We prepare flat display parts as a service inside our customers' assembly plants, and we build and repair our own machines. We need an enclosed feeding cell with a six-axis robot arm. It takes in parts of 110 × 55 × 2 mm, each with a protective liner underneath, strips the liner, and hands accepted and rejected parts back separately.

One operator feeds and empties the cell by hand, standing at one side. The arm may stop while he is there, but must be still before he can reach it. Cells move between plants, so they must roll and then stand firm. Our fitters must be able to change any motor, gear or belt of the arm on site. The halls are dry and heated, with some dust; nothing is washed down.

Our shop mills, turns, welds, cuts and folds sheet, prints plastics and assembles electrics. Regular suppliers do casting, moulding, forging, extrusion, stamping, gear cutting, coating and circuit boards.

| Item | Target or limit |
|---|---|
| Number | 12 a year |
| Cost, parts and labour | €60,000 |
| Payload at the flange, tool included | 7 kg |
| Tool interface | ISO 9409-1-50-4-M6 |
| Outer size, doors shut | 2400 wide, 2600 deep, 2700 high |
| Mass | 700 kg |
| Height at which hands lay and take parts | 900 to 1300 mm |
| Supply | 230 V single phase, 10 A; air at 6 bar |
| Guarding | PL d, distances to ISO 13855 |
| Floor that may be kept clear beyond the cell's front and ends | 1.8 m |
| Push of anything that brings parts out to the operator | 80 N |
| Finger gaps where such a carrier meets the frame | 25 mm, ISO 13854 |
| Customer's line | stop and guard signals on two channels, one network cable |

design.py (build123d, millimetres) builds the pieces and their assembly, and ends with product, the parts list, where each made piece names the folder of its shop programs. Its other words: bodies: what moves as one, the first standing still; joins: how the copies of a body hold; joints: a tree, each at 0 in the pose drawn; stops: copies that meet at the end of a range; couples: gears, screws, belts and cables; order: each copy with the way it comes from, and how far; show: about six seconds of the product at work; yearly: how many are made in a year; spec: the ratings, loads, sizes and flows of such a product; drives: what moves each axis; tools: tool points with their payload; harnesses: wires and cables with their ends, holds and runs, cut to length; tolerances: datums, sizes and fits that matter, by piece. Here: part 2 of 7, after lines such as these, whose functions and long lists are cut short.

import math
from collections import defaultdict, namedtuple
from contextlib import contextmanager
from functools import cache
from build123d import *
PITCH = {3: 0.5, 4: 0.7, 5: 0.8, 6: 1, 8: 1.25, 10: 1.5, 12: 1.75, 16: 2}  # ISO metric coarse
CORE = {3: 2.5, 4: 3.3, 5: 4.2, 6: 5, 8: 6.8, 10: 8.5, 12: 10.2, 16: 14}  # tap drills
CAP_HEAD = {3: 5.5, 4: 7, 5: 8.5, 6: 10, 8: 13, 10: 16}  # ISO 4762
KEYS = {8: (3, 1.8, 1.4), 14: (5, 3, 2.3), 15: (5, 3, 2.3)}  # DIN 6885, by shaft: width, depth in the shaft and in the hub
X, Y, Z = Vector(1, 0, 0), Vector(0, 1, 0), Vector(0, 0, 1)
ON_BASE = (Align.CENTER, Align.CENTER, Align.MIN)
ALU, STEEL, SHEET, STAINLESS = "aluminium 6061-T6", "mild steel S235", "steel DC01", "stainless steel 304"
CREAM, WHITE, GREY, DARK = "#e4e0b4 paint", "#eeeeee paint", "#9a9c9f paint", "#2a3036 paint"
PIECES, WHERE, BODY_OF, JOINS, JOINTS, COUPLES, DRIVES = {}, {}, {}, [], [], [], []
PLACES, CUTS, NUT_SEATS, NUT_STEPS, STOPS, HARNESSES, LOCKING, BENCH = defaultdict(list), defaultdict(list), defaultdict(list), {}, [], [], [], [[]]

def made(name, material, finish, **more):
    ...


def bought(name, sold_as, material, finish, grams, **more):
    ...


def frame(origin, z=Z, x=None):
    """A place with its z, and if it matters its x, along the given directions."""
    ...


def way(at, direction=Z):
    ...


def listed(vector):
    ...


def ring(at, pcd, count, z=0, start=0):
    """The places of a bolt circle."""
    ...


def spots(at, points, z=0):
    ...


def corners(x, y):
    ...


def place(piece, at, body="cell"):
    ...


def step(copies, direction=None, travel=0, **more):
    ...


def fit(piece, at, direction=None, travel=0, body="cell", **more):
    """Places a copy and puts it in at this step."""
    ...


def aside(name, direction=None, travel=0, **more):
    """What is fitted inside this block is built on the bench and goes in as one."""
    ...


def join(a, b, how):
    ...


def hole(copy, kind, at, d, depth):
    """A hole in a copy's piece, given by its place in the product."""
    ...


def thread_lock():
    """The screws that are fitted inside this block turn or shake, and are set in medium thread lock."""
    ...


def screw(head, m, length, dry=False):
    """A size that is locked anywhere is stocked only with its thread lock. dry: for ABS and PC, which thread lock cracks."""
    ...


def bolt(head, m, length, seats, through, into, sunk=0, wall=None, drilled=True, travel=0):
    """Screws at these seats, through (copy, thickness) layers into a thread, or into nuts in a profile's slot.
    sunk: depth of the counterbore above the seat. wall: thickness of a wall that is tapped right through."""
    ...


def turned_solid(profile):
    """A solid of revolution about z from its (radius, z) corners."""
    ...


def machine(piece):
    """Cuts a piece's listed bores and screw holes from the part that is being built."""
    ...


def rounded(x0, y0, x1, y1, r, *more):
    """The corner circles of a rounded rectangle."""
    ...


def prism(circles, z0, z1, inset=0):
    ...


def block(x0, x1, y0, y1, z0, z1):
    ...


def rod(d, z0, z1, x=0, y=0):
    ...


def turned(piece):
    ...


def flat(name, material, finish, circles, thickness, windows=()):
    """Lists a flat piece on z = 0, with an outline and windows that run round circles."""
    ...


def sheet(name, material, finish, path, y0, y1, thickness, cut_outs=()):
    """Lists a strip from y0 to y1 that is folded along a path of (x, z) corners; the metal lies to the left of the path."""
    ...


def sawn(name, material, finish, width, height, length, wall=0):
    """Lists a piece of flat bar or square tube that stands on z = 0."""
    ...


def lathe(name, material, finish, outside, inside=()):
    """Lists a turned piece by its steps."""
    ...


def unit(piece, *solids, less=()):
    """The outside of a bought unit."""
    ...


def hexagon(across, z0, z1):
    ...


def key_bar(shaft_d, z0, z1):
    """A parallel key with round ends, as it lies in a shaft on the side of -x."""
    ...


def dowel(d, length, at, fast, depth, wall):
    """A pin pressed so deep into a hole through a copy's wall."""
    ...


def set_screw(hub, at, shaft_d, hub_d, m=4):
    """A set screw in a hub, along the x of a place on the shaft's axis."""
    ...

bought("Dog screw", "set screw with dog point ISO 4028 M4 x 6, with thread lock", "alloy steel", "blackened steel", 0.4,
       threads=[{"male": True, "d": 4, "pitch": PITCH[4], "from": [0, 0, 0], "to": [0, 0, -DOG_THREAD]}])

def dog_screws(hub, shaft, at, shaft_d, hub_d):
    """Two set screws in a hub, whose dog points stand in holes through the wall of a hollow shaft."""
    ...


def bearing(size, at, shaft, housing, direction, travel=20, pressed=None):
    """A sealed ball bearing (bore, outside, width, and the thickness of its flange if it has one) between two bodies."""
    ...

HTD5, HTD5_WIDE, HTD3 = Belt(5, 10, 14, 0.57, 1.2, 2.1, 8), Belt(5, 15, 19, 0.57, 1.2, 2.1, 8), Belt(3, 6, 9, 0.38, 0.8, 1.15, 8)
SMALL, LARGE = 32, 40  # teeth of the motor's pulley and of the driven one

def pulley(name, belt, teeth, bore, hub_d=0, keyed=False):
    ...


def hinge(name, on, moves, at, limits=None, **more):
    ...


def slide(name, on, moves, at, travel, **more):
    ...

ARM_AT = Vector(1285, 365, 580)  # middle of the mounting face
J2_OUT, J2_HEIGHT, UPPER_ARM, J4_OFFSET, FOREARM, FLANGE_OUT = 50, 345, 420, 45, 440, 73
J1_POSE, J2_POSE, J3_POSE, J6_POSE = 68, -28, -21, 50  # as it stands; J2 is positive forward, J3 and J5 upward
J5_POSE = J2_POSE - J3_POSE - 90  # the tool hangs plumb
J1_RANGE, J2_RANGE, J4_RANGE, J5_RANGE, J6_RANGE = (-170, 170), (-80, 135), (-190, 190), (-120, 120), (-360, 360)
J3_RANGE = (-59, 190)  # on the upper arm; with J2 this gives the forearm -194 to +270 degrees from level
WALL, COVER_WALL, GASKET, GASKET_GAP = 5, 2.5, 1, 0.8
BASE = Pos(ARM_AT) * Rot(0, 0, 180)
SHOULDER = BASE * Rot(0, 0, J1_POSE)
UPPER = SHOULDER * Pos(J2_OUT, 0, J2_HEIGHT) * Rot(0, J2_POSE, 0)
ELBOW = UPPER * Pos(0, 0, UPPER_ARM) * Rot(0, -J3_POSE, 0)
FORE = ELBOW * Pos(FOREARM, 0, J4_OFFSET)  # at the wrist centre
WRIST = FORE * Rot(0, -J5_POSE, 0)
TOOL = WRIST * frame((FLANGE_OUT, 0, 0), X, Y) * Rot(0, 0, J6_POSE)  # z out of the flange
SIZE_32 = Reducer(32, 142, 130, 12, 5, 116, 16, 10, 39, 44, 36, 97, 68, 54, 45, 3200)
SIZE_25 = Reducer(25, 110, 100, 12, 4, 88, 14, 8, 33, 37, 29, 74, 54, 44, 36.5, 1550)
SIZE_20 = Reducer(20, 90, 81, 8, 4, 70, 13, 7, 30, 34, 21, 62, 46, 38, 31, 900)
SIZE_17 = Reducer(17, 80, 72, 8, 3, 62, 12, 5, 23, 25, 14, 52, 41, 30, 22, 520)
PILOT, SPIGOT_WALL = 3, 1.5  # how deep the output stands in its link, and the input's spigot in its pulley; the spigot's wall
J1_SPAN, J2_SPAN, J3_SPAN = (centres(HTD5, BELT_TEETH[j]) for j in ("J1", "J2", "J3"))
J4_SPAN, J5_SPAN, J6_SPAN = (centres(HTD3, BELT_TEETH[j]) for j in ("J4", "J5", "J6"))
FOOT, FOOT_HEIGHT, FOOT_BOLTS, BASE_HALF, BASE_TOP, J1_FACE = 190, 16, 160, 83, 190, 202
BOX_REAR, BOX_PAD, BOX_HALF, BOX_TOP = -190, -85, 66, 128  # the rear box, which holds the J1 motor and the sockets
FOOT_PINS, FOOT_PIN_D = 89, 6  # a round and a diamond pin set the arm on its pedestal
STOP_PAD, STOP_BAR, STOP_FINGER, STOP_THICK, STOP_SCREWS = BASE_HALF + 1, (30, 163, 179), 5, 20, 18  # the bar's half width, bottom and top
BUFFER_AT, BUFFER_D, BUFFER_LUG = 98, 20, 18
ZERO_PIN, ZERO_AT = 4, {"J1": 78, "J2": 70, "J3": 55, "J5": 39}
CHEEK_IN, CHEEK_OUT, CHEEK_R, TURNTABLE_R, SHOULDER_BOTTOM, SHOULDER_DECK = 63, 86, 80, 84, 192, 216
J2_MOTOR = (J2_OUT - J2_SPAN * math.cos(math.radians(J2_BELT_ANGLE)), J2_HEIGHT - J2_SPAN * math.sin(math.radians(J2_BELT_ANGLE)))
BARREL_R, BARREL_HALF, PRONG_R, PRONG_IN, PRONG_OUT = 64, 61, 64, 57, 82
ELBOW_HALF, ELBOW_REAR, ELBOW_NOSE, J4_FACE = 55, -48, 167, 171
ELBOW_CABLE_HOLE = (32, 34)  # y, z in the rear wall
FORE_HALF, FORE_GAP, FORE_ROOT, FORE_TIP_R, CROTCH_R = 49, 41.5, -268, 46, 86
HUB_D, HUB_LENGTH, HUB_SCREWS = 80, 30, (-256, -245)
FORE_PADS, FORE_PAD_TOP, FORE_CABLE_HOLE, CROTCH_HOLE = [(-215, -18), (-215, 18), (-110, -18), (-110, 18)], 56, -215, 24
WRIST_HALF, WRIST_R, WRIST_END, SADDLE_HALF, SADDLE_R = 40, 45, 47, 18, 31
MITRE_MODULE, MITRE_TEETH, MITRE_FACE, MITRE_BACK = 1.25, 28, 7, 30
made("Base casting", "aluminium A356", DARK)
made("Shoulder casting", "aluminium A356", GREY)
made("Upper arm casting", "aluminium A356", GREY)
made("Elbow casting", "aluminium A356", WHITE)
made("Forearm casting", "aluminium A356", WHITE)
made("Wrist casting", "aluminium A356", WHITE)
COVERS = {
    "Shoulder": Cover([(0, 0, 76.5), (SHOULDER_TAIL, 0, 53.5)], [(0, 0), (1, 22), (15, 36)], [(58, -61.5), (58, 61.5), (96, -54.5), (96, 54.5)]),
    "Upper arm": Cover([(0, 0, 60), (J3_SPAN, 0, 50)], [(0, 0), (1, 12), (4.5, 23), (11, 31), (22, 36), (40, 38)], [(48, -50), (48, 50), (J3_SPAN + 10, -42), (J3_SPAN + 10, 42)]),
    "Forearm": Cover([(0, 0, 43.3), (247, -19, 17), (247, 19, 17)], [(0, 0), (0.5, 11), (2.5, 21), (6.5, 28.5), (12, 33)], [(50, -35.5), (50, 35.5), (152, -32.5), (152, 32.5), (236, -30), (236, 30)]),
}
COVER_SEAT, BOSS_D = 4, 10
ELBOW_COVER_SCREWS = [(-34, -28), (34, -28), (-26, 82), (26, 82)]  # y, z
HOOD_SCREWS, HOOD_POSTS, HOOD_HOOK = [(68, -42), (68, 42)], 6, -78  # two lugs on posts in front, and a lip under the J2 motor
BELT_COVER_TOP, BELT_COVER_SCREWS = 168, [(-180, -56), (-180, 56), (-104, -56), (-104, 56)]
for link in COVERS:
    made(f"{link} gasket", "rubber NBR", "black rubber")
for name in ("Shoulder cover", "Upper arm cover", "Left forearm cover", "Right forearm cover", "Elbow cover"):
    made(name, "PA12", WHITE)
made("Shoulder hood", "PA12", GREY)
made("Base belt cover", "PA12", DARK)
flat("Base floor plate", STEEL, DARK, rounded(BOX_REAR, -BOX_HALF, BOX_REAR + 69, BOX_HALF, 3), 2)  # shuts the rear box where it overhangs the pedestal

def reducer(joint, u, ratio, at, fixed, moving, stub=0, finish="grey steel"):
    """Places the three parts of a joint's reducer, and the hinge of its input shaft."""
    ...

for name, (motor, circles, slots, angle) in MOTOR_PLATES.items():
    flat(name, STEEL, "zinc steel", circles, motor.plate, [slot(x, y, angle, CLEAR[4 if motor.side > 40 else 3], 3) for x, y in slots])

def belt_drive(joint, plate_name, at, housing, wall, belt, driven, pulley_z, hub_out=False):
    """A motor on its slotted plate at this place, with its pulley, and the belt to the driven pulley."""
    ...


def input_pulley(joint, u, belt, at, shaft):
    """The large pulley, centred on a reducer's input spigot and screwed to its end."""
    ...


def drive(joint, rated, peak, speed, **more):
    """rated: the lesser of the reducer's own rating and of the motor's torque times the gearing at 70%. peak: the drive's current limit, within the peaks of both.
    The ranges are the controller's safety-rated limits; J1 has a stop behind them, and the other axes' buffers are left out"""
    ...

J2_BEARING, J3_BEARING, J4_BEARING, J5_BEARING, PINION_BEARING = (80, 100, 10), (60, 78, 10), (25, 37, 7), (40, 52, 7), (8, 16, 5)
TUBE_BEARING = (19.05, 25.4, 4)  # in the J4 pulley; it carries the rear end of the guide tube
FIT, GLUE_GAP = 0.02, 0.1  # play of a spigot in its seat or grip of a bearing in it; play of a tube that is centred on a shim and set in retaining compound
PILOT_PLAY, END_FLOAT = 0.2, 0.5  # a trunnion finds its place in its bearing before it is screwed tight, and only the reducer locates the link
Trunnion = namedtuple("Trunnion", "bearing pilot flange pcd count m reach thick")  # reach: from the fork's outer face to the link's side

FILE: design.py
TRUNNIONS = {"J2": Trunnion(J2_BEARING, 102, 126, 115, 6, 4, CHEEK_OUT - BARREL_HALF, 5), "J3": Trunnion(J3_BEARING, 80, 102, 92, 4, 4, PRONG_OUT - ELBOW_HALF, 5),
             "J5": Trunnion(J5_BEARING, 54, 72, 64, 4, 3, FORE_HALF - WRIST_HALF, 4)}
for joint, t in TRUNNIONS.items():
    bore, _, width = t.bearing
    end = -t.reach - width - (3 if joint == "J5" else 0)
    outside = [(bore - FIT, end, END_FLOAT - t.reach), (bore + 3.5, END_FLOAT - t.reach, 2 - t.reach), (t.pilot - PILOT_PLAY, 2 - t.reach, 0), (t.flange, 0, t.thick)]
    inside = [(16 - FIT / 2, end, end + 5), (14, end + 5, t.thick - 5), (16 - FIT / 2, t.thick - 5, t.thick)] if joint == "J5" else [(bore - 10, end, 7 - t.reach), (t.pilot - 12, 7 - t.reach, t.thick)]
    lathe(f"{joint} trunnion", ALU, "aluminium", outside, inside)
J4_PULLEY_END = 1 + HTD3.hub + HTD3.face  # behind the elbow's rear face
J4_SHAFT = J4_FACE - SIZE_20.length - ELBOW_REAR + J4_PULLEY_END - TUBE_BEARING[2] - 0.5
HUB_LIP = FOREARM + FORE_ROOT - J4_FACE
FLANGE_THICK = 9
lathe("J4 hub", ALU, "black anodised aluminium", [(100, -PILOT, HUB_LIP), (HUB_D - FIT, HUB_LIP, HUB_LIP + HUB_LENGTH - 2)],
      [(SIZE_20.out_d + FIT, -PILOT, 0), (19 + GLUE_GAP, 0, 7), (60, 7, HUB_LIP + HUB_LENGTH - 2)])
lathe("J4 input shaft", ALU, "aluminium", [(SIZE_20.in_d, 0, 5), (25, 5, J4_SHAFT)], [(SIZE_20.bore + 2 * SPIGOT_WALL + FIT, 0, PILOT + 0.2), (SIZE_20.bore, PILOT + 0.2, J4_SHAFT)])
PINION_SHAFT, PINION_KEY, PINION_KEYS = 60, 12, (3, 45)  # its length, and the length and places of its keys
lathe("J6 pinion shaft", "steel C45", "bright steel", [(PINION_BEARING[0], 0, PINION_SHAFT)])
bought("Pinion key", f"parallel key DIN 6885 A 3 x 3 x {PINION_KEY}", "steel C45", "bright steel", 0.8)
# ISO 9409-1-50-4-M6
SKIRT, TOOL_PIN = FLANGE_THICK + PILOT, TOOL * Pos(25, 0, 0)
lathe("Tool flange", "steel C45", "blackened steel", [(80, -SKIRT - 4, -7), (63, -7, 0)],
      [(SIZE_17.body + 2, -SKIRT - 4, -SKIRT), (SIZE_17.out_d + FIT, -SKIRT, -FLANGE_THICK), (15, -FLANGE_THICK, -4), (31.5, -4, 0)])
GUIDE_TUBES = {"J1 guide tube": (33, 1.5, 76), "J4 guide tube": (19, 1, J4_FACE + 7 - ELBOW_REAR + J4_PULLEY_END + 1), "J6 guide tube": (12, 0.5, 100)}  # outside, wall, length
# Where wires and hoses bend out of a tube, they run over a bush
BUSH_SEAT, BUSH_GRIP = (17.4, 6), 0.09  # the J4 tube's end is bored for its bush: diameter and depth
lathe("J4 tube bush", "acetal (POM)", "black plastic", [(19, -2, 0), (BUSH_SEAT[0] + BUSH_GRIP, 0, 5)], [(15, -2, 5)])
lathe("J6 tube bush", "acetal (POM)", "black plastic", [(15.5, -2, 4)], [(11, -2, 0), (11.9, 0, 4)])
for name in GUIDE_TUBES:
    made(name, STAINLESS, "stainless steel")


def guide_tube(piece, seat=None):
    d, wall, length = GUIDE_TUBES[piece]
    with BuildPart() as tube:
        Cylinder(d / 2, length, align=ON_BASE)
        Hole(d / 2 - wall)
        if seat:
            Cylinder(seat[0] / 2, seat[1], align=ON_BASE, mode=Mode.SUBTRACT)
    return tube.part


def make_j6_pinion_shaft():
    with BuildPart() as shaft:
        add(turned("J6 pinion shaft"))
        add([key_bar(PINION_BEARING[0], z, z + PINION_KEY) for z in PINION_KEYS], mode=Mode.SUBTRACT)
    return shaft.part


def make_pinion_key():
    return unit("Pinion key", key_bar(PINION_BEARING[0], 0, PINION_KEY))


def mitre_gear(piece, bore, hub_d):
    """The cone's apex is at the origin, and the gear lies along +z."""
    r, m, lean = MITRE_MODULE * MITRE_TEETH / 2, MITRE_MODULE, math.sqrt(0.5)
    toe = 1 - MITRE_FACE * lean / r

    def on_back(across, height, scale):
        return Vector(r + height * lean, across, r - height * lean) * scale

    flank = [(1.08, -1.4), (0.97, -0.7), (0.72, 0), (0.5, 0.5), (0.27, 1)]
    section = [(-a * m, h * m) for a, h in flank] + [(a * m, h * m) for a, h in flank[::-1]]
    tooth = Solid.make_loft([Wire.make_polygon([on_back(a, h, s) for a, h in section]) for s in (toe, 1)], ruled=True)
    root, heel = on_back(0, -1.25 * m, toe - 0.003), on_back(0, -1.25 * m, 1.003)
    blank = [(bore / 2, root.Z), (root.X, root.Z), (heel.X, heel.Z), (heel.X - 2, heel.Z + 2), (hub_d / 2, heel.Z + 2), (hub_d / 2, MITRE_BACK - 1),
             (bore / 2 + 1.2, MITRE_BACK - 1), (bore / 2 + 1.2, MITRE_BACK), (bore / 2, MITRE_BACK)]
    with BuildPart() as gear:
        add(turned_solid(blank))
        with PolarLocations(0, MITRE_TEETH):
            add(tooth)
        if bore in KEYS:
            width, _, depth = KEYS[bore]
            add(block(-bore / 2 - depth, 0, -width / 2, width / 2, 0, MITRE_BACK), mode=Mode.SUBTRACT)
        machine(piece)
    return gear.part


def make_j6_mitre_gear():
    return mitre_gear("J6 mitre gear", 18, 27)


def make_j6_mitre_pinion():
    return mitre_gear("J6 mitre pinion", 8, 20)


bought("J6 mitre gear", "mitre gear, module 1.25, 28 teeth, hardened, bore 18", "alloy steel", "blackened steel", 50)
bought("J6 mitre pinion", "mitre gear, module 1.25, 28 teeth, hardened, bore 8 with keyway", "alloy steel", "blackened steel", 58)


half, low, high = STOP_BAR
side = [(half - 2, low + 2, 2), (half - 2, high - 2, 2), (STOP_FINGER + 2, high + 2, -2), (STOP_FINGER - 2, BASE_TOP - 2, 2)]
flat("J1 stop", STEEL, "zinc steel", [*side, *((-x, y, r) for x, y, r in side[::-1])], STOP_THICK)
bought("J1 buffer", f"polyurethane buffer sleeve {CAP_HEAD[10]} x {BUFFER_D} x 10, 90 Shore A", "polyurethane", "black rubber", 1.4)


def make_j1_buffer():
    return unit("J1 buffer", rod(BUFFER_D, 0, 10), less=[rod(CAP_HEAD[10], 0, 10)])


# ---------------------------------------------------------------- The arm, joint by joint
TIE_POSTS = {}


def make_spacer(m, length, tapped, stud):
    ends = [(max(length - 6.5, stud), length)] * tapped + [(0, 10)] * (not stud)
    return unit("Spacer", hexagon(1.5 * m + 1, 0, length), *[rod(m, -m - 2, 0)] * stud, less=[rod(m, max(z0, 0), z1) for z0, z1 in ends])


def spacer(into, at, m, length, tapped=False, wall=None):
    """A hexagon post, screwed into a copy by its stud, or held on a thin wall by a screw from behind."""
    name = f"{'Spacer' if tapped else 'Tie post'} M{m}x{length}" + " with stud" * (not wall)
    spans = [(length, max(length - 6.5, 1))] * tapped + [(0, 10)] * bool(wall)
    threads = [{"male": False, "d": m, "pitch": PITCH[m], "from": [0, 0, z0], "to": [0, 0, z1]} for z0, z1 in spans]
    threads += [{"male": True, "d": m, "pitch": PITCH[m], "from": [0, 0, 0], "to": [0, 0, -m - 2]}] * (not wall)
    bought(name, f"hexagon spacer M{m} x {length}" + ", with stud" * (not wall), "brass", "nickel", round(0.0072 * (1.5 * m + 1) ** 2 * length, 1), threads=threads)
    post = fit(name, at, way(at), m + 4, BODY_OF[into])
    if wall:
        bolt("Button", m, 2 * m + 2, [at * frame((0, 0, -wall), -Z)], [(into, wall)], None)
    else:
        hole(into, "tap", at, m, m + 2 + 2 * PITCH[m])
    return post


def tie_post(name, into, at, m, length, wall=None):
    TIE_POSTS[name] = spacer(into, at, m, length, wall=wall)


def side_of(link, y, x=0, z=0, toward=X):
    """A place on a link's side, with z pointing outward."""
    return link * frame((x, y, z), Y if y > 0 else -Y, toward)


def fork_joint(joint, u, ratio, belt, fork, link, centre, half, fork_in, fork_out, wall, finish="grey steel"):
    """A link in a fork: the reducer goes in from the right, its output is screwed through the left bore."""
    t, outer, inner = TRUNNIONS[joint], BODY_OF[fork], BODY_OF[link]
    at = centre * frame((0, PILOT - half, 0), Y)
    right, left = side_of(centre, -fork_out), side_of(centre, fork_out)
    recess = fork_out - (half - PILOT + u.neck)
    if recess:
        hole(fork, "bore", right, u.od + 1, recess)
    hole(fork, "cored", right, u.body, fork_out - fork_in + 0.5)
    hole(fork, "seat", right * Pos(0, 0, -recess), u.body, fork_out - fork_in - recess + 0.5)
    hole(link, "seat", side_of(centre, -half), u.out_d + FIT, PILOT)
    with aside(f"{joint} reducer", way(right), 70):
        housing, output, shaft = step(reducer(joint, u, ratio, at, outer, inner, finish=finish))
        large = input_pulley(joint, u, belt, at, shaft)
    flange = at * Pos(0, 0, -u.neck - u.flange) * Rot(180, 0, 0)
    bolt("Cap", u.m, {5: 20, 4: 16, 3: 12}[u.m], ring(flange, u.pcd, u.count, 0, 180 / u.count), [(housing, u.flange)], fork, wall=fork_out - fork_in - recess)
    bolt("Cap", u.m, {5: 20, 4: 16, 3: 12}[u.m], ring(at, u.out_pcd, u.count, wall, 180 / u.count), [(link, wall)], output, travel=2 * fork_out + 20)
    hole(fork, "cored", left, t.pilot, fork_out - fork_in + 0.5)
    hole(fork, "seat", left, t.pilot, fork_out - fork_in + 0.5)
    return large


def support_bearing(joint, fork, link, centre, half, through):
    """The bearing goes through the fork's left bore into the link's side."""
    bore, outside, width = TRUNNIONS[joint].bearing
    side = side_of(centre, half)
    hole(link, "cored", side, outside - (4 if joint == "J5" else 6), through)
    hole(link, "seat", side, outside - FIT, width)
    bearing((bore, outside, width), side * Pos(0, 0, -width), BODY_OF[fork], BODY_OF[link], way(side), 45, link)


def trunnion(joint, fork, at):
    """Its spigot slides in the support bearing's inner ring."""
    t = TRUNNIONS[joint]
    bolt("Cap" if t.m == 4 else "Button", t.m, 12 if t.m == 4 else 10, ring(at, t.pcd, t.count, t.thick, 180 / t.count), [(f"{joint} trunnion-1", t.thick)], fork)


def close_cover(piece, link, housing, at):
    body = BODY_OF[housing]
    fit(f"{link} gasket", at, way(at), 50, body)
    seat = at * Pos(0, 0, GASKET_GAP)
    cover = fit(piece, seat, way(at), 50, body)
    bolt("Cap", 3, 10, spots(seat, COVERS[link].screws, COVER_SEAT), [(cover, COVER_SEAT), (None, GASKET_GAP)], housing, sunk=COVERS[link].section[-1][1])


def build_j1():
    u, at = SIZE_32, BASE * Pos(0, 0, J1_FACE)
    base = fit("Base casting", BASE)
    floor = fit("Base floor plate", BASE * Pos(0, 0, -2), -Z, 10)
    bolt("Countersunk", 3, 8, [BASE * frame((BOX_REAR + 5, y, -2), -Z) for y in (-40, 0, 40)], [(floor, 2)], base)
    seat = J1_FACE - u.neck - u.flange
    hole(base, "bore", BASE * Pos(0, 0, BASE_TOP), u.od + 1, BASE_TOP - seat)
    hole(base, "cored", BASE * Pos(0, 0, BASE_TOP), u.body, BASE_TOP - seat + 14)
    hole(base, "seat", BASE * Pos(0, 0, seat), u.body, 14)
    with aside("J1 reducer", Z, 70):
        housing, output, shaft = step(reducer("J1", u, 80, at, "cell", "shoulder"))
        large = input_pulley("J1", u, HTD5, at, shaft)
    bolt("Cap", u.m, 20, ring(at, u.pcd, u.count, -u.neck, 15), [(housing, u.flange)], base, wall=14)
    belt_drive("J1", "J1 motor plate", BASE * Pos(-J1_SPAN, 0, BOX_TOP), base, 10, HTD5, large, J1_FACE - u.length - HTD5.face - BOX_TOP)
    cover = fit("Base belt cover", BASE, Z, 80)
    bolt("Cap", 3, 10, spots(BASE, BELT_COVER_SCREWS, BOX_TOP + COVER_SEAT), [(cover, COVER_SEAT)], base, sunk=40, wall=10)
    pad = BASE * frame((STOP_PAD, 0, 0), X, Y)
    stop = fit("J1 stop", pad, way(pad), 20)
    bolt("Cap", 6, 30, spots(pad, [(y, sum(STOP_BAR[1:]) / 2) for y in (-STOP_SCREWS, STOP_SCREWS)], STOP_THICK), [(stop, STOP_THICK)], base)
    with aside("shoulder", Z, 30):
        shoulder = fit("Shoulder casting", SHOULDER, body="shoulder")
        lug = SHOULDER * frame((-BUFFER_AT, 0, SHOULDER_BOTTOM), -Z)
        [pin] = bolt("Cap", 10, 16, [lug], [], shoulder, wall=BUFFER_LUG)
        join(fit("J1 buffer", lug, -Z, 15, "shoulder"), pin, "press")
    under = SHOULDER * frame((0, 0, SHOULDER_BOTTOM), -Z, X)
    hole(shoulder, "ream", under * Pos(ZERO_AT["J1"], 0, 0), ZERO_PIN, SHOULDER_DECK + 2 - SHOULDER_BOTTOM)
    hole(base, "pin", BASE * Pos(ZERO_AT["J1"], 0, BASE_TOP), ZERO_PIN, 6)
    hole(shoulder, "bore", under, u.body + 4, J1_FACE - SHOULDER_BOTTOM - PILOT)
    hole(shoulder, "seat", under * Pos(0, 0, SHOULDER_BOTTOM - J1_FACE + PILOT), u.out_d + FIT, PILOT)
    hole(shoulder, "bore", SHOULDER * Pos(0, 0, SHOULDER_DECK + 4), 82, SHOULDER_DECK - J1_FACE - 7)
    bolt("Cap", u.m, 20, ring(at, u.out_pcd, u.count, 11, 15), [(shoulder, 11)], output)
    d, _, length = GUIDE_TUBES["J1 guide tube"]
    hole(shoulder, "seat", under * Pos(0, 0, SHOULDER_BOTTOM - J1_FACE), d + GLUE_GAP, 11.5)
    join(fit("J1 guide tube", SHOULDER * Pos(0, 0, J1_FACE + 12 - length), Z, length + 10, "shoulder"), shoulder, "glue")
    hinge("J1", "cell", "shoulder", BASE, [a - J1_POSE for a in J1_RANGE])
    drive("J1", 89, 266, 300)
    return base, shoulder


def build_j2(shoulder):
    for seat in spots(SHOULDER, HOOD_SCREWS, SHOULDER_DECK):
        hole(shoulder, "spot", seat * Pos(0, 0, 4), BOSS_D, 4)
        spacer(shoulder, seat, 3, HOOD_POSTS, tapped=True)
    upper = fit("Upper arm casting", UPPER, way(UPPER), 180, "upper arm")
    hole(upper, "bore", UPPER * frame((0, 17 - BARREL_HALF, 0), Y), 84, 5)
    centre = SHOULDER * Pos(J2_OUT, 0, J2_HEIGHT)
    large = fork_joint("J2", SIZE_32, 100, HTD5, shoulder, upper, centre, BARREL_HALF, CHEEK_IN, CHEEK_OUT, 9)
    support_bearing("J2", shoulder, upper, centre, BARREL_HALF, 17)
    left = side_of(centre, CHEEK_OUT)
    fit("J2 trunnion", left, way(left), 50, "shoulder")
    trunnion("J2", shoulder, left)
    hole(shoulder, "ream", side_of(centre, CHEEK_OUT, 0, ZERO_AT["J2"]), ZERO_PIN, CHEEK_OUT - CHEEK_IN)
    hole(upper, "ream", side_of(UPPER, BARREL_HALF, 0, ZERO_AT["J2"]), ZERO_PIN, WALL)
    belt_drive("J2", "J2 motor plate", side_of(SHOULDER, -CHEEK_OUT, *J2_MOTOR), shoulder, None, HTD5, large, BARREL_HALF - PILOT + SIZE_32.length - CHEEK_OUT)
    hinge("J2", "shoulder", "upper arm", centre * frame((0, 0, 0), Y), [a - J2_POSE for a in J2_RANGE])  # the cell's walls and fittings leave it less
    drive("J2", 167, 333, 280)
    return upper


def build_j3(upper):
    elbow = fit("Elbow casting", ELBOW, way(UPPER), 200, "elbow")
    hole(elbow, "bore", ELBOW * frame((0, 15 - ELBOW_HALF, 0), Y), 66, 5)
    centre = UPPER * Pos(0, 0, UPPER_ARM)
    large = fork_joint("J3", SIZE_25, 80, HTD5, upper, elbow, centre, ELBOW_HALF, PRONG_IN, PRONG_OUT, 7)
    support_bearing("J3", upper, elbow, centre, ELBOW_HALF, 15)
    left = side_of(centre, PRONG_OUT)
    fit("J3 trunnion", left, way(left), 50, "upper arm")
    trunnion("J3", upper, left)
    hole(upper, "ream", side_of(centre, PRONG_OUT, 0, ZERO_AT["J3"]), ZERO_PIN, PRONG_OUT - PRONG_IN)
    hole(elbow, "ream", side_of(ELBOW, ELBOW_HALF, 0, ZERO_AT["J3"]), ZERO_PIN, WALL + 2)
    at = side_of(UPPER, -PRONG_OUT, 0, UPPER_ARM - J3_SPAN, -Z)
    belt_drive("J3", "J3 motor plate", at, upper, 9, HTD5, large, ELBOW_HALF - PILOT + SIZE_25.length - PRONG_OUT, hub_out=True)
    hinge("J3", "upper arm", "elbow", centre * frame((0, 0, 0), -Y), [a - J3_POSE for a in J3_RANGE])
    drive("J3", 82, 137, 360)
    return elbow

def build_j4(elbow):
    u, at = SIZE_20, ELBOW * frame((J4_FACE, 0, J4_OFFSET), X)
    nose, rear = ELBOW * frame((ELBOW_NOSE, 0, J4_OFFSET), X), ELBOW * frame((ELBOW_REAR, 0, J4_OFFSET), -X)
    recess = ELBOW_NOSE - J4_FACE + u.neck + u.flange
    hole(elbow, "bore", nose, u.od + 1, recess)
    hole(elbow, "cored", nose, u.body, recess + 12)
    hole(elbow, "seat", nose * Pos(0, 0, -recess), u.body, 12)
    hole(elbow, "cored", rear, J4_BEARING[1] - 3, 12)
    hole(elbow, "seat", rear, J4_BEARING[1] - FIT / 2, J4_BEARING[2])
    hole(elbow, "clear", ELBOW * frame((ELBOW_REAR, *ELBOW_CABLE_HOLE), -X), 16, 12)
    rings = bearing(J4_BEARING, rear * Pos(0, 0, -J4_BEARING[2]), "J4 input", "elbow", way(rear), pressed=elbow)
    with aside("J4 reducer", way(at), 260):
        housing, output, stub = step(reducer("J4", u, 50, at, "elbow", "forearm"))
        seat = at * Pos(0, 0, -u.length) * Rot(180, 0, 0)
        shaft = fit("J4 input shaft", seat, way(seat), 20, "J4 input")
        bolt("Cap", 3, 10, ring(seat, u.in_pcd, 4, 5, 45), [(shaft, 5)], stub)
    join(rings[0], shaft, "press")
    bolt("Cap", u.m, 16, ring(at, u.pcd, u.count, -u.neck, 22.5), [(housing, u.flange)], elbow, wall=11)
    seat = rear * Pos(0, 0, HTD3.hub + 1)
    large = fit(pulley("J4 shaft pulley", HTD3, LARGE, 25, 34), seat, way(rear), 25, "J4 input")
    dog_screws(large, shaft, seat * Pos(0, 0, -HTD3.hub / 2), 25, 34)
    hole(large, "bore", rear * Pos(0, 0, J4_PULLEY_END), TUBE_BEARING[1] - FIT / 2, TUBE_BEARING[2])
    belt_drive("J4", "Wrist motor plate", ELBOW * frame((ELBOW_REAR, 0, J4_OFFSET - J4_SPAN), -X, Z), elbow, 11, HTD3, large, HTD3.hub + 1, hub_out=True)
    hub = fit("J4 hub", at, way(at), 10, "forearm")
    bolt("Cap", u.m, 16, ring(at, u.out_pcd, u.count, 7, 22.5), [(hub, 7)], output)
    tie_post("forearm", hub, FORE * frame((J4_FACE + 7 - FOREARM, 0, -15), X), 3, 25)
    length = GUIDE_TUBES["J4 guide tube"][2]
    mouth = at * Pos(0, 0, 7 - length)
    tube = fit("J4 guide tube", mouth, way(at), length + 30, "forearm")
    join(tube, hub, "glue")
    bearing(TUBE_BEARING, rear * Pos(0, 0, J4_PULLEY_END - TUBE_BEARING[2]), "forearm", "J4 input", way(rear), pressed=large)
    join(fit("J4 tube bush", mouth, way(rear), 10, "forearm"), tube, "press")
    forearm = fit("Forearm casting", FORE, way(at), 40, "forearm")
    root = FORE * frame((FORE_ROOT, 0, 0), -X)
    hole(forearm, "cored", root, HUB_D, HUB_LENGTH + 3)
    hole(forearm, "seat", root, HUB_D, HUB_LENGTH + 3)
    for s in (1, -1):
        bolt("Cap", 5, 12, [side_of(FORE, s * (FORE_HALF - 4.5), x) for x in HUB_SCREWS], [(forearm, FORE_HALF - 4.5 - HUB_D / 2)], hub, sunk=4.5, wall=11)
    hinge("J4", "elbow", "forearm", at, list(J4_RANGE), after={"J2": 20, "J3": 27, "J5": -J5_POSE})  # no interlock: with the elbow folded further the valve box meets the upper arm, and a raised tool the roof
    drive("J4", 21, 42, 550)
    return forearm


def build_wrist(forearm):
    u = SIZE_17
    wrist = fit("Wrist casting", WRIST, way(FORE, X), 120, "wrist")
    large = fork_joint("J5", u, 50, HTD3, forearm, wrist, FORE, WRIST_HALF, FORE_GAP, FORE_HALF, 5, "blackened steel")
    support_bearing("J5", forearm, wrist, FORE, WRIST_HALF, 2 * WRIST_HALF - 8)
    hole(forearm, "ream", side_of(FORE, FORE_HALF, -ZERO_AT["J5"]), ZERO_PIN, FORE_HALF - FORE_GAP)
    hole(wrist, "pin", side_of(WRIST, WRIST_HALF, -ZERO_AT["J5"]), ZERO_PIN, 6)
    pulley_z = WRIST_HALF - PILOT + u.length - FORE_HALF
    belt_drive("J5", "Wrist motor plate", side_of(FORE, -FORE_HALF, -J5_SPAN), forearm, 8, HTD3, large, pulley_z)
    hinge("J5", "forearm", "wrist", FORE * frame((0, 0, 0), -Y), [a - J5_POSE for a in J5_RANGE])  # this gripper meets the valve box at 95 degrees up
    drive("J5", 21, 42, 550)

    face = WRIST_END + u.neck + u.flange
    at, end, apex = WRIST * frame((face, 0, 0), X), WRIST * frame((WRIST_END, 0, 0), X), WRIST * frame((0, 0, 0), X)
    hole(wrist, "cored", end, 42, WRIST_END - 5)
    hole(wrist, "seat", end, u.body, u.rear - u.neck - u.flange + 3)
    with aside("J6 reducer", way(at), 60):
        housing, output, shaft = step(reducer("J6", u, 30, at, "wrist", "flange", face - MITRE_BACK + 12, "blackened steel"))
        gear = fit("J6 mitre gear", apex, -way(at), 25, "J6 input")
        dog_screws(gear, shaft, apex * Pos(0, 0, 25), 18, 27)
    bolt("Cap", u.m, 12, ring(at, u.pcd, u.count, -u.neck, 22.5), [(housing, u.flange)], wrist)
    left, apex = side_of(FORE, FORE_HALF), WRIST * frame((0, 0, 0), Y) * Rot(0, 0, 180 / MITRE_TEETH)
    toe = apex * Pos(0, 0, 12)
    with aside("J6 pinion", way(left), 50):
        carrier = fit("J5 trunnion", left, body="forearm")
        with aside("J6 pinion shaft", -way(left), PINION_SHAFT + 2):
            inner = bearing(PINION_BEARING, apex * Pos(0, 0, MITRE_BACK), "J6 pinion", "forearm", None)
            spindle = fit("J6 pinion shaft", toe, -way(left), PINION_SHAFT + 2, "J6 pinion")
            join(inner[0], spindle, "press")
        join(inner[1], carrier, "press")
        bearing(PINION_BEARING, left * Pos(0, 0, -1), "J6 pinion", "forearm", way(left), 30, carrier)  # this one floats on the shaft
        for z in PINION_KEYS:
            join(fit("Pinion key", toe * Pos(0, 0, z), -way(toe, X), 8, "J6 pinion"), spindle, "press")
        pinion = fit("J6 mitre pinion", apex, -way(left), 25, "J6 pinion")
        set_screw(pinion, apex * Pos(0, 0, 25), 8, 20)
    trunnion("J5", forearm, left)
    seat = apex * Pos(0, 0, FORE_HALF + pulley_z)
    large = fit(pulley("J6 shaft pulley", HTD3, LARGE, 8, 18, keyed=True), seat, way(left), 25, "J6 pinion")
    set_screw(large, seat * Pos(0, 0, -HTD3.hub / 2), 8, 18)
    hinge("J6 pinion", "wrist", "J6 pinion", apex)
    COUPLES.append({"follows": "J6 pinion", "drive": "J6 input", "ratio": -1, "between": [pinion, gear]})
    belt_drive("J6", "Wrist motor plate", side_of(FORE, FORE_HALF, -J6_SPAN), forearm, 8, HTD3, large, pulley_z)
    d = GUIDE_TUBES["J6 guide tube"][0]
    hole(wrist, "spot", WRIST * frame((-SADDLE_R, 0, 0), -X), d + 4, 1.5)
    hole(wrist, "ream", WRIST * frame((1.5 - SADDLE_R, 0, 0), -X), d + GLUE_GAP, 8)
    mouth = WRIST * frame((-SADDLE_R - 2.5, 0, 0), X)
    tube = fit("J6 guide tube", mouth, way(at), 112, "wrist")
    join(tube, wrist, "glue")
    join(fit("J6 tube bush", mouth, -way(at), 15, "wrist"), tube, "press")
    with aside("tool flange", way(at), 20):
        flange = fit("Tool flange", TOOL, body="flange")
        dowel(6, 12, TOOL_PIN, flange, 6, SKIRT)
    bolt("Countersunk", u.m, 16, ring(TOOL, u.out_pcd, u.count, 0, 22.5), [(flange, FLANGE_THICK)], output)
    hinge("J6", "wrist", "flange", at, [a - J6_POSE for a in J6_RANGE])
    drive("J6", 8.8, 16, 1000, **{"with": "J5"})
    return wrist, flange


def close_arm(shoulder, upper, elbow, forearm):
    """The gaskets keep dust off the belts; the sealing of the whole arm against water is left out"""
    hood = fit("Shoulder hood", SHOULDER, body="shoulder", path=[listed(way(SHOULDER, move)) for move in ((-6, 0, 0), (0, 0, 12), (-110, 0, 88), (-100, 0, 0))])
    bolt("Button", 3, 8, spots(SHOULDER, HOOD_SCREWS, SHOULDER_DECK + HOOD_POSTS + COVER_SEAT), [(hood, COVER_SEAT)], None)
    BENCH[-1][-1] = {"put": BENCH[-1][-1]["put"], "path": [listed(Z * 10), listed(way(SHOULDER, X * 150))]}
    tail = Vector(J2_MOTOR[0] - J2_OUT, 0, J2_MOTOR[1] - J2_HEIGHT).normalized()
    for s, hand in ((-1, "Right"), (1, "Left")):
        close_cover("Shoulder cover", "Shoulder", shoulder, side_of(SHOULDER, s * CHEEK_OUT, J2_OUT, J2_HEIGHT, tail))
        close_cover("Upper arm cover", "Upper arm", upper, side_of(UPPER, s * PRONG_OUT, 0, UPPER_ARM, -Z))
        close_cover(f"{hand} forearm cover", "Forearm", forearm, side_of(FORE, s * FORE_HALF, toward=-X))
    cover = fit("Elbow cover", ELBOW, -way(ELBOW, X), 40, "elbow")
    bolt("Cap", 3, 10, [ELBOW * frame((ELBOW_REAR - COVER_SEAT, y, z), -X) for y, z in ELBOW_COVER_SCREWS], [(cover, COVER_SEAT)], elbow, sunk=40)


# ---------------------------------------------------------------- Sockets, encoder board and tie posts
SOCKET_PLATE, HATCH_PLATE = BASE * frame((BOX_REAR, 0, 64), -X, Y), BASE * frame((0, -BASE_HALF - 2, 70), -Y)
BASE_SOCKETS, BASE_AIR, BOARD_GAP, BOARD_THICK = {"power": (4, -21), "signal": (-33, 24)}, (41, 27), 10, 1.6
ENCODER_BOARD, VALVE_BOARD, BOARD_HOLES = (58, 66), (70, 50), 4  # width, height; the holes' distance from the edges
CELL_X, CELL_PEG_D = 11.5, 2.64  # the Keystone 2460 holder of the encoders' AA cell stands on two pegs
ENCODER_NETS, TOOL_NETS = ["+5V", "GND", "BUS_A", "BUS_B", "SCREEN", "VBAT"], ["+24V", "0V", "VALVE1", "VALVE2", "VALVE3", "VALVE4", "HELD1", "HELD2"]
flat("Hatch plate", STEEL, DARK, rounded(-44, -46, 44, 46, 6), 3)
for name in ("Encoder board", "Valve board"):
    made(name, "FR4", "green")
bought("Power socket", "heavy-duty bulkhead housing 10 B with lever and crimp insert, 42 poles, 250 V 10 A, earth contact bonded to the housing", "aluminium", "#8a8d90 paint", 135)
bought("Signal socket", "M23 panel socket, 17 poles, 125 V 7 A, square flange", "zinc", "nickel", 40)
HOUSING_10B, HOUSING_HOLE, HOUSING_SCREWS = (73, 43, 27), (65, 35), (83, 32)  # the heavy-duty connector's standard size 10 B
x, y = BASE_SOCKETS["power"]
flat("Socket plate", STEEL, DARK, rounded(-63, -56, 63, 56, 5), 3, [rounded(x - HOUSING_HOLE[0] / 2, y - HOUSING_HOLE[1] / 2, x + HOUSING_HOLE[0] / 2, y + HOUSING_HOLE[1] / 2, 3)])
MALE_M5 = [{"male": True, "d": 5, "pitch": PITCH[5], "from": [0, 0, 0], "to": [0, 0, -4]}]
bought("Air bulkhead", "push-in bulkhead union, 6 to 4 mm hose, M10 thread", "brass", "nickel", 18, threads=[{"male": True, "d": 10, "pitch": PITCH[10], "from": [0, 0, 0], "to": [0, 0, -10]}])
bought("Speed controller", "elbow speed controller, M5, push-in for 2 mm hose", "brass", "nickel", 9, threads=MALE_M5)


def bulkhead_housing():
    width, height, tall = HOUSING_10B
    shell = rounded(-width / 2, -height / 2, width / 2, height / 2, 4)
    return prism(rounded(-width / 2 - 10, -height / 2, width / 2 + 10, height / 2, 4), 0, 3) + prism(shell, 3, tall) - prism(shell, tall - 2, tall, 3)


def make_power_socket():
    return unit("Power socket", bulkhead_housing())


def make_signal_socket():
    return unit("Signal socket", prism(rounded(-15, -15, 15, 15, 3), 0, 3), rod(23, 3, 20), rod(20, -6, 0), less=[rod(19, 18, 20)])


def make_air_bulkhead():
    return unit("Air bulkhead", hexagon(14, 0, 5), rod(12, 5, 14), rod(10, -10, 0), less=[rod(2.5, -10, 14)])


def make_speed_controller():
    return unit("Speed controller", rod(5, -4, 0), hexagon(8, 0, 4), rod(10, 4, 17), rod(4, 17, 22), rod(7, 22, 27), rod(8, 0, 16).moved(frame((0, 0, 11), X)),
                less=[rod(2, -4, 12), rod(2, 0, 16).moved(frame((0, 0, 11), X))])


def board_holes(size):
    return corners(size[0] / 2 - BOARD_HOLES, size[1] / 2 - BOARD_HOLES)


def bare_board(size, pegs=()):
    with BuildPart() as board:
        with BuildSketch():
            RectangleRounded(*size, 2)
            with Locations(board_holes(size)):
                Circle(1.6, mode=Mode.SUBTRACT)
            for peg in pegs:
                with Locations(peg):
                    Circle(CELL_PEG_D / 2, mode=Mode.SUBTRACT)
        extrude(amount=BOARD_THICK)
    return board.part


def make_encoder_board():
    return bare_board(ENCODER_BOARD, [(CELL_X + s * 6, s * 23.24) for s in (-1, 1)])


def make_valve_board():
    return bare_board(VALVE_BOARD)


STANDOFF_SHANK = 5
bought("Standoff", f"knurled press-in standoff M3 x {BOARD_GAP}, for a {STANDOFF_SHANK} mm hole", "stainless steel", "stainless steel", 1.8,
       threads=[{"male": False, "d": 3, "pitch": PITCH[3], "from": [0, 0, BOARD_GAP], "to": [0, 0, 0]}])


def make_standoff():
    return unit("Standoff", rod(6, 0, BOARD_GAP), rod(STANDOFF_SHANK + 2 * FIT, -1.9, 0), less=[rod(3, -2, BOARD_GAP)])


def mount_board(piece, size, carrier, at, wall):
    """A board on four standoffs, which are pressed into a carrier at this place."""
    for seat in spots(at, board_holes(size)):
        hole(carrier, "ream", seat, STANDOFF_SHANK, wall)
        join(fit("Standoff", seat, way(at), 5, BODY_OF[carrier]), carrier, "press")
    board = fit(piece, at * Pos(0, 0, BOARD_GAP), way(at), 20, BODY_OF[carrier])
    step([place(screw("Button", 3, 6), seat, BODY_OF[carrier]) for seat in spots(at, board_holes(size), BOARD_GAP + BOARD_THICK)], way(at), 10)
    return board


def screwed_in(piece, into, at, m=5, wall=None):
    hole(into, "tap", at, m, wall or 5.5)
    return fit(piece, at, way(at), 14, BODY_OF[into])


def build_cable_fittings(base, shoulder, upper, elbow):
    with aside("socket plate", way(SOCKET_PLATE), 130):
        carrier = fit("Socket plate", SOCKET_PLATE)
        power, signal = spots(SOCKET_PLATE, BASE_SOCKETS.values(), 3)
        socket = fit("Power socket", power, way(power), 10)
        bolt("Button", 4, 10, spots(power, corners(HOUSING_SCREWS[0] / 2, HOUSING_SCREWS[1] / 2), 3), [(socket, 3)], carrier, wall=3)
        hole(carrier, "clear", signal, 20.5, 3)
        socket = fit("Signal socket", signal, way(signal), 10)
        bolt("Button", 3, 6, spots(signal, corners(11.5, 11.5)[::2], 3), [(socket, 3)], carrier, wall=3)
        screwed_in("Air bulkhead", carrier, SOCKET_PLATE * Pos(*BASE_AIR, 3), 10, 3)
        tie_post("base", carrier, SOCKET_PLATE * Pos(40, 7, 0) * Rot(180, 0, 0), 5, 160, 3)
    bolt("Button", 4, 10, spots(SOCKET_PLATE, corners(45, 49), 3), [(carrier, 3)], base)
    tie_post("shoulder", shoulder, side_of(SHOULDER, CHEEK_OUT, 4, 285), 4, 25)
    tie_post("upper arm", upper, side_of(UPPER, PRONG_OUT, 9, 305), 4, 25)
    tie_post("elbow", elbow, ELBOW * frame((ELBOW_REAR, 31, 46), -X), 3, 15)


def close_base(base):
    with aside("hatch", way(HATCH_PLATE), 50):
        hatch = fit("Hatch plate", HATCH_PLATE)
        mount_board("Encoder board", ENCODER_BOARD, hatch, HATCH_PLATE * Rot(180, 0, 0), 3)
    bolt("Button", 3, 10, spots(HATCH_PLATE, corners(38.5, 40), 3), [(hatch, 3)], base)


# ---------------------------------------------------------------- Valve box on the forearm
VALVE_BOX = FORE * Pos(0, 0, FORE_PAD_TOP)
BOX_BACK, BOX_FRONT, BOX_SIDE, BOX_HEIGHT, BOX_STEP, BOX_RISE = -372, -72, 63, 88, -245, 15  # its rear end is raised to turn over the elbow
BOX_RODS = [(BOX_BACK + 14, BOX_RISE + 7, -Z), (BOX_FRONT - 22, 7, -Z), (BOX_BACK + 7, BOX_HEIGHT - 5, -X), (BOX_FRONT - 7, BOX_HEIGHT - 5, X)]  # x, z, the wall it lies on
SWITCH_AT, OUTLET = [(-31, 62), (31, 62)], (23, 10, 37)  # y, z; the spare unions' half width, bottom and top
MANIFOLD = (-348, -268, -BOX_SIDE, -5, BOX_RISE + 2, 78)
MANIFOLD_PORTS = [(MANIFOLD[1], y, z) for z in (44, 60) for y in (-50, -34, -18)]
MANIFOLD_SUPPLY, SENSE_PORTS = (MANIFOLD[1], -10, 30), [(MANIFOLD[1], y, 73) for y in (-42, -18)]
THROTTLES = [(-328, 70), (-298, 70), (-305, 46)]
sheet("Valve box tray", "aluminium 5052-H32", "#ecebc8 paint", [(BOX_BACK, BOX_HEIGHT), (BOX_BACK, BOX_RISE), (BOX_STEP, BOX_RISE), (BOX_STEP, 0), (BOX_FRONT, 0), (BOX_FRONT, BOX_HEIGHT)], -BOX_SIDE, BOX_SIDE, 2,
      [*(block(BOX_FRONT - 3, BOX_FRONT + 1, y - 13.6, y + 13.6, z - 13.6, z + 13.6) for y, z in SWITCH_AT), block(BOX_FRONT - 3, BOX_FRONT + 1, -OUTLET[0], OUTLET[0], OUTLET[1] + 2, OUTLET[2])])
LID_SIDE, LID_TOP = BOX_SIDE + 1.5, BOX_HEIGHT + 3.5
sheet("Valve box lid", "aluminium 5052-H32", "#d6d2a2 paint", [(LID_SIDE, -6), (LID_SIDE, LID_TOP), (-LID_SIDE, LID_TOP), (-LID_SIDE, -6)], BOX_BACK, BOX_FRONT, 1.5)
sawn("Valve box rod", ALU, "aluminium", 10, 10, 2 * BOX_SIDE)
bought("Vacuum switch", "digital vacuum switch 24 V, -100 kPa, 30 x 30, with panel clip", "ABS", "#c9ccc8 plastic", 25)
bought("Switch display", PIECES["Vacuum switch"]["bought"], "ABS", "#3c4044 plastic", 1)
bought("Tool manifold", "valve manifold 24 V with two spring-return 5/2 valves and two normally open vacuum ejectors, push-in ports", "aluminium", "aluminium", 380)
bought("Spare unions", "panel block with 6 plugged push-in unions for 3 mm hose, with panel clip", "PA6", "black plastic", 20)
OUTLET_PORTS = [(y, z) for z in (19, 30) for y in (-14, 0, 14)]


def make_vacuum_switch():
    return unit("Vacuum switch", block(-15, 15, -15, 15, 0, 4), block(-13.5, 13.5, -13.5, 13.5, -24, 0), block(-6, 6, -14.2, 14.2, -6, -2), less=[block(-10, 10, -4, 11, 3, 5), block(-11, 11, -5, 12, 1.5, 3)])


def make_switch_display():
    return unit("Switch display", block(-11, 11, -5, 12, 1.5, 3), block(-10, 10, -4, 11, 3, 4))


def make_tool_manifold():
    x0, x1, y0, y1, z0, z1 = MANIFOLD
    return unit("Tool manifold", block(x0, x1, y0, y1, z0, z1), *(block(x0 + 4, x1 - 16, y, y + 11, z1, z1 + 5) for y in range(y0 + 2, y1 - 11, 14)))


def make_spare_unions():
    half, low, high = OUTLET
    unions = [rod(8, -14, 7).moved(frame((BOX_FRONT, y, z), X)) for y, z in OUTLET_PORTS]
    return unit("Spare unions", block(BOX_FRONT - 6, BOX_FRONT, 0.1 - half, half - 0.1, low + 2.1, high - 0.1), block(BOX_FRONT, BOX_FRONT + 2, -half - 1.5, half + 1.5, low, high + 1.5),
                block(BOX_FRONT - 5, BOX_FRONT - 2, -half - 0.6, half + 0.6, 20, 29), *unions)


def build_valve_box(forearm):
    hole(forearm, "clear", FORE * Pos(FORE_CABLE_HOLE, 0, FORE_PAD_TOP), 22, 18)
    with aside("valve box", way(FORE), 30):
        tray = fit("Valve box tray", VALVE_BOX, body="forearm")
        hole(tray, "clear", VALVE_BOX * Pos(FORE_CABLE_HOLE, 0, 2), 24, 2)
        manifold = fit("Tool manifold", VALVE_BOX, way(FORE), 90, "forearm")
        bolt("Button", 4, 10, [VALVE_BOX * frame((x, -34, BOX_RISE), -Z) for x in (-335, -280)], [(tray, 2)], manifold)
        mount_board("Valve board", VALVE_BOARD, tray, VALVE_BOX * Pos(-162, 30, 2), 2)
        for y, z in SWITCH_AT:
            at = VALVE_BOX * frame((BOX_FRONT, y, z), X, Y)
            switch, _ = step([place("Vacuum switch", at, "forearm"), place("Switch display", at, "forearm")], way(at), 30)
            join(switch, tray, "snap")
        join(fit("Spare unions", VALVE_BOX, way(FORE, X), 20, "forearm"), tray, "snap")
        rods = []
        for x, z, out in BOX_RODS:
            rods.append(fit("Valve box rod", VALVE_BOX * frame((x, -BOX_SIDE, z), Y, out), way(FORE, Y), 135, "forearm"))
            bolt("Button", 3, 8, [VALVE_BOX * frame(Vector(x, y, z) + out * 7, out) for y in (-50, 50)], [(tray, 2)], rods[-1], wall=10)
    bolt("Button", 4, 10, spots(VALVE_BOX, FORE_PADS, 2), [(tray, 2)], forearm, travel=100)
    return manifold, rods


def close_valve_box(manifold, rods):
    lid = fit("Valve box lid", VALVE_BOX * Rot(0, 0, -90), way(FORE), 100, "forearm")
    for copy, (x, z, _) in zip(rods, BOX_RODS):
        for s in (-1, 1):
            bolt("Button", 3, 6, [side_of(VALVE_BOX, s * LID_SIDE, x, z)], [(lid, 1.5)], copy)
    for x, z in THROTTLES:  # on the exhausts
        hole(lid, "clear", side_of(VALVE_BOX, -LID_SIDE, x, z), 12, 1.5)
        screwed_in("Speed controller", manifold, side_of(VALVE_BOX, -BOX_SIDE, x, z))


# ---------------------------------------------------------------- Gripper: two suction heads, each on its own cylinder
ADAPTER, CHEEK_GAP, TOOL_CHEEK, TOOL_WIDTH, CHEEK_END, TOOL_REACH = 12, 32, 8, 45, 162, 200
LIFT_TOP, LIFT_LENGTH, LIFT_THICK, LIFT_STROKE, LIFT_PORTS = 57, 96, 17, 30, (8, 40)
LIFT_END = LIFT_LENGTH + 12
TOOL_PORTS = []  # of each head: its suction filter and the two ends of its cylinder
CUPS, CUP_FILTER, SUCTION_ENDS, SUCTION_THICK, SUCTION_HALF = (4, 64), 44, (-9, 76), 10, 7  # along each head, outward from its cylinder's middle
TOOL_TIES, TIE_THICK, FILTER_HEIGHT = [(1, 24), (1, 141), (1, 156), (-1, 156)], 4, 32  # the cross members: front or rear, and how far from the flange
flat("Tool adapter", ALU, "aluminium", rounded(-CHEEK_GAP - TOOL_CHEEK - 2, -27, CHEEK_GAP + TOOL_CHEEK + 2, 27, 5), ADAPTER)
flat("Tool tie", ALU, "aluminium", rounded(-CHEEK_GAP - TOOL_CHEEK - 1, -5, CHEEK_GAP + TOOL_CHEEK + 1, 5, 3), TIE_THICK)
lathe("Centring ring", "acetal (POM)", "black plastic", [(31.5 - FIT, -3.7, 0), (20 - FIT, 0, 5)], [(15, -3.7, 5)])  # in the recess of ISO 9409-1-50-4-M6; it is also the hoses' bush
sawn("Tool cheek", ALU, "aluminium", TOOL_CHEEK, TOOL_WIDTH, CHEEK_END - ADAPTER)
side = [(SUCTION_ENDS[1] - 2, SUCTION_HALF - 2, 2), (14, SUCTION_HALF + 5, -5), (6, 19, 3), (SUCTION_ENDS[0] + 3, 19, 3)]
flat("Suction bar", ALU, "aluminium", [*side, *((x, -y, r) for x, y, r in side[::-1])], SUCTION_THICK)
TWIN_ROD = "twin rod air cylinder, bore 10, stroke 30, 6 bar"
bought("Lift cylinder", TWIN_ROD, "aluminium", "aluminium", 140)
bought("Lift rods", TWIN_ROD, "stainless steel", "chrome", 65)
bought("Suction cup", "bellows suction cup 20 mm, silicone, on M5 stem", "silicone", "#d8dad8 plastic", 6, threads=MALE_M5)
bought("Suction filter", "in-line vacuum filter, M5, push-in for 3 mm hose", "brass", "nickel", 9, threads=MALE_M5)


def make_lift_cylinder():
    bores = [rod(d, z0, z1, 0, y) for y in (-9, 9) for d, z0, z1 in ((10, 8, 20 + LIFT_STROKE), (6.05, 20, LIFT_LENGTH))]
    return unit("Lift cylinder", prism(rounded(-LIFT_THICK / 2, -21, LIFT_THICK / 2, 21, 1.5), 0, LIFT_LENGTH), less=bores)


def make_lift_rods():
    rods = [rod(d, 8, z1, 0, y) for y in (-9, 9) for d, z1 in ((9.95, 20), (6, LIFT_END))]
    return unit("Lift rods", block(-8, 8, -20.5, 20.5, LIFT_LENGTH + 2, LIFT_END), *rods)


def make_suction_cup():
    tall = TOOL_REACH - LIFT_TOP - LIFT_END - SUCTION_THICK
    return unit("Suction cup", turned_solid([(1, -4), (2.5, -4), (2.5, 0), (5, 0), (5, 11), (9, 15), (5.5, 19), (10, tall), (8.5, tall), (1, 19)]))


def make_suction_filter():
    return unit("Suction filter", rod(5, -4, 0), hexagon(9, 0, 5), rod(9, 5, FILTER_HEIGHT - 8), rod(7, FILTER_HEIGHT - 8, FILTER_HEIGHT), less=[rod(2, -4, FILTER_HEIGHT)])


def build_gripper(flange):
    fit("Centring ring", TOOL, way(TOOL), 10, "flange")
    with aside("gripper frame", way(TOOL), 15):
        adapter = fit("Tool adapter", TOOL, body="flange")
        hole(adapter, "ream", TOOL * Pos(0, 0, ADAPTER), 20, ADAPTER)
        hole(adapter, "ream", TOOL_PIN * Pos(0, 0, ADAPTER), 6.05, ADAPTER)
        tie_post("tool", adapter, TOOL * Pos(0, -14, ADAPTER), 3, 25)
        cheeks = []
        for s in (1, -1):
            x = s * (CHEEK_GAP + TOOL_CHEEK / 2)
            cheeks.append(fit("Tool cheek", TOOL * Pos(x, 0, ADAPTER) * Rot(0, 0, 90 - 90 * s), way(TOOL), 10, "flange"))
            bolt("Countersunk", 4, 20, [TOOL * frame((x, y, 0), -Z) for y in (-10, 10)], [(adapter, ADAPTER)], cheeks[-1])
    bolt("Cap", 6, 20, ring(TOOL, 50, 4, ADAPTER, 45), [(adapter, ADAPTER)], flange, wall=FLANGE_THICK, travel=30)
    for k, (s, cheek) in enumerate(zip((1, -1), cheeks), 1):
        body, at = f"head {k}", TOOL * Pos(s * (CHEEK_GAP - LIFT_THICK / 2), 0, LIFT_TOP)
        with aside(body, way(TOOL, Y), 70):
            barrel, rods = step([place("Lift cylinder", at, "flange"), place("Lift rods", at, body)])
            seat = at * Pos(0, 0, LIFT_END) * Rot(0, 0, 90 - 90 * s)
            head = fit("Suction bar", seat, way(at), 10, body)
            bolt("Cap", 3, 16, spots(seat, [(0, -16), (0, 16)], SUCTION_THICK), [(head, SUCTION_THICK)], rods, wall=10)
            for x, out in zip(SUCTION_ENDS, (-X, X)):  # a gallery joins the cups; the thread lock seals its plugs
                gallery = seat * frame((x, 0, SUCTION_THICK / 2), out)
                hole(head, "bore", gallery, CORE[4], 44)
                hole(head, "tap", gallery, 4, 5)
                fit(screw("Set", 4, 4), gallery, way(gallery), 8, body)
            for x in CUPS:
                screwed_in("Suction cup", head, seat * Pos(x, 0, SUCTION_THICK), wall=4.2)
            port = seat * frame((CUP_FILTER, 0, 0), -Z)
            TOOL_PORTS.append((screwed_in("Suction filter", head, port, wall=4.2), port * Pos(0, 0, FILTER_HEIGHT)))
            for z in LIFT_PORTS:
                port = at * frame((0, 21, z), Y, X * s - Z)
                TOOL_PORTS.append((screwed_in("Speed controller", barrel, port, wall=4.2), port * frame((16, 0, 11), X)))
        bolt("Cap", 4, 16, [TOOL * frame((s * (CHEEK_GAP + TOOL_CHEEK), 0, LIFT_TOP + z), X * s) for z in (20, 70)], [(cheek, TOOL_CHEEK)], barrel, wall=LIFT_THICK / 2)
        slide(body, "flange", body, at, LIFT_STROKE)
        DRIVES.append({"joint": body, "by": [barrel, rods], "rated": 60, "peak": 90, "speed": 200})
    for side, z in TOOL_TIES:
        at = TOOL * frame((0, side * TOOL_WIDTH / 2, z), Y * side)
        member = fit("Tool tie", at, way(at), 10, "flange")
        for s, cheek in zip((1, -1), cheeks):
            bolt("Button", 3, 10, [at * Pos(s * (CHEEK_GAP + TOOL_CHEEK / 2), 0, TIE_THICK)], [(member, TIE_THICK)], cheek)


def build_arm(pedestal):
    with aside("arm", Z, 30):
        with thread_lock():
            base, shoulder = build_j1()
            upper = build_j2(shoulder)
            elbow = build_j3(upper)
            forearm = build_j4(elbow)
            _, flange = build_wrist(forearm)
            build_cable_fittings(base, shoulder, upper, elbow)
            box = build_valve_box(forearm)
            wire_arm()
            wire_valve_box()
            build_gripper(flange)
            wire_tool()
        close_base(base)
        close_arm(shoulder, upper, elbow, forearm)
        close_valve_box(*box)
    for y in (-FOOT_PINS, FOOT_PINS):
        hole(base, "ream", BASE * frame((0, y, 0), -Z), FOOT_PIN_D, FOOT_HEIGHT + 2)
    for seat in spots(BASE, corners(FOOT_BOLTS / 2, FOOT_BOLTS / 2), FOOT_HEIGHT):
        bolt("Cap", 10, 30, [seat], [(base, FOOT_HEIGHT)], pedestal, sunk=8, wall=PEDESTAL_TOP)
        outward = Y * math.copysign(120, seat.position.Y - ARM_AT.Y)
        BENCH[-1][-1] = {"put": BENCH[-1][-1]["put"], "path": [listed(Z * 40), listed(outward)]}

# ================================================================ The frame
# x runs along the open front from the left corner, y to the rear. Bars are given by their centre lines.
# The front and the porch have no panels: a safety laser scanner under the deck stops the arm before anyone gets to the trays, the belt or an open bay.
WIDTH, DEPTH, HEIGHT, ATTIC_TOP = 2080, 1580, 1800, 2110
PROFILE, SLOT_WIDTH, SLOT_LIP, SLOT_DEPTH, PROFILE_CORE = 40, 8.2, 4.5, 12.2, 6.8  # 40 series T-slot profile, slot 8
HALF = PROFILE / 2
LEFT, RIGHT, FRONT, REAR, ROOF = HALF, WIDTH - HALF, HALF, DEPTH - HALF, HEIGHT - HALF
FLOOR_GAP, DECK_THICK = 100, 6
SILL = FLOOR_GAP + 2 * PROFILE  # top of the base rails
BASE_LINE, DECK = SILL - PROFILE, SILL + DECK_THICK
BEARERS = (120, 480, 820, 1180, 1390, 1960)
LEFT_POSTS, RIGHT_POSTS, REAR_POSTS = (345, 1100), (565, 1200), (700, 1380)
ATTIC_FRONT, ATTIC_RIGHT, PARTITION, PARTITION_POST, CAMERA_RAIL = 908, 806, 1200, 945, 420
PARTITION_RAILS = (1250, 1560)
LEFT_RAILS = ((760, 1435), (440, 1115), (1560,))  # in the front, middle and rear bay
RIGHT_RAILS = (225, 1125)
PORCH, PORCH_FRONT, PORCH_RAIL, PORCH_INNER = (915, 1475), -635, 1377, -210  # the projecting frame
WINDOW_POST, WINDOW_RAILS = 415, (725, 1120)
SCREWED = "screwed"
BARS, BOXES, OPEN_ENDS = {}, {}, []


def profile_section(cells):
    """One or two squares side by side along x, with a slot in the middle of each free side."""
    centres_x = [(k - (cells - 1) / 2) * PROFILE for k in range(cells)]
    half_slot = [(SLOT_WIDTH / 2, HALF), (SLOT_WIDTH / 2, HALF - SLOT_LIP), (10, HALF - SLOT_LIP), (10, 11.2), (6.6, HALF - SLOT_DEPTH)]
    sides = [Pos(x, 0) * Rot(0, 0, a) for x in centres_x for a in (0, 180)] + [Pos(centres_x[0], 0) * Rot(0, 0, 90), Pos(centres_x[-1], 0) * Rot(0, 0, -90)]
    with BuildSketch() as section:
        RectangleRounded(cells * PROFILE, PROFILE, 2.5)
        with Locations(sides):
            Polygon(*[(-x, y) for x, y in half_slot], *half_slot[::-1], align=None, mode=Mode.SUBTRACT)
        with Locations([(x, 0) for x in centres_x]):
            Circle(PROFILE_CORE / 2, mode=Mode.SUBTRACT)
        with Locations(corners(cells * HALF - 5, HALF - 5)):
            Rectangle(5.4, 5.4, mode=Mode.SUBTRACT)
        if cells == 2:
            void = [(7.8, -17.5), (7.8, -11), (12.2, -6.6), (12.2, 6.6), (7.8, 11), (7.8, 17.5)]
            Polygon(*void, *[(-x, -y) for x, y in void], align=None, mode=Mode.SUBTRACT)
    return section.sketch


def profile_bar(piece):
    cells, length = BARS[piece]
    with BuildPart() as part:
        extrude(profile_section(cells), amount=length, dir=Z)
        machine(piece)
    return part.part


NUT_LENGTH, NUT_END, NUT_SHARED = 65, 10, 60  # long slot nuts, with the thread near one end; screws that stand as close as NUT_SHARED share one


def nut_length(threads):
    return max(NUT_LENGTH, threads[-1] + 2 * NUT_END)


def make_slot_nut(m, *more):
    """more: the places of its further threads along x."""
    threads, neck = (0, *more), 2 if m < 8 else 3
    end = nut_length(threads) - NUT_END
    with BuildPart() as part:
        add([block(-NUT_END, end, -6.5, 6.5, -6, 0), block(-NUT_END, end, -3.9, 3.9, 0, neck)])
        add([rod(m, -6, neck, x) for x in threads] + [block(x - 4, x + 4, -4, 4, 0, neck) for x in threads if m == 8], mode=Mode.SUBTRACT)
    return part.part


def slot_nut(m, threads):
    """They bond bar to bar and panel to bar: the tapped cores and the lands under the screws' heads are left bare."""
    name, length = f"Slot nut M{m}" + f" with {len(threads)} threads over {threads[-1]}" * (len(threads) > 1), nut_length(threads)
    bought(name, f"long T-slot nut with teeth that cut through the anodising, slot 8, {len(threads)} x M{m}, {length} long", "steel", "zinc steel", round(0.7 * length),
           threads=[{"male": False, "d": m, "pitch": PITCH[m], "from": [x, 0, 2 if m < 8 else 0], "to": [x, 0, -6]} for x in threads])
    return name
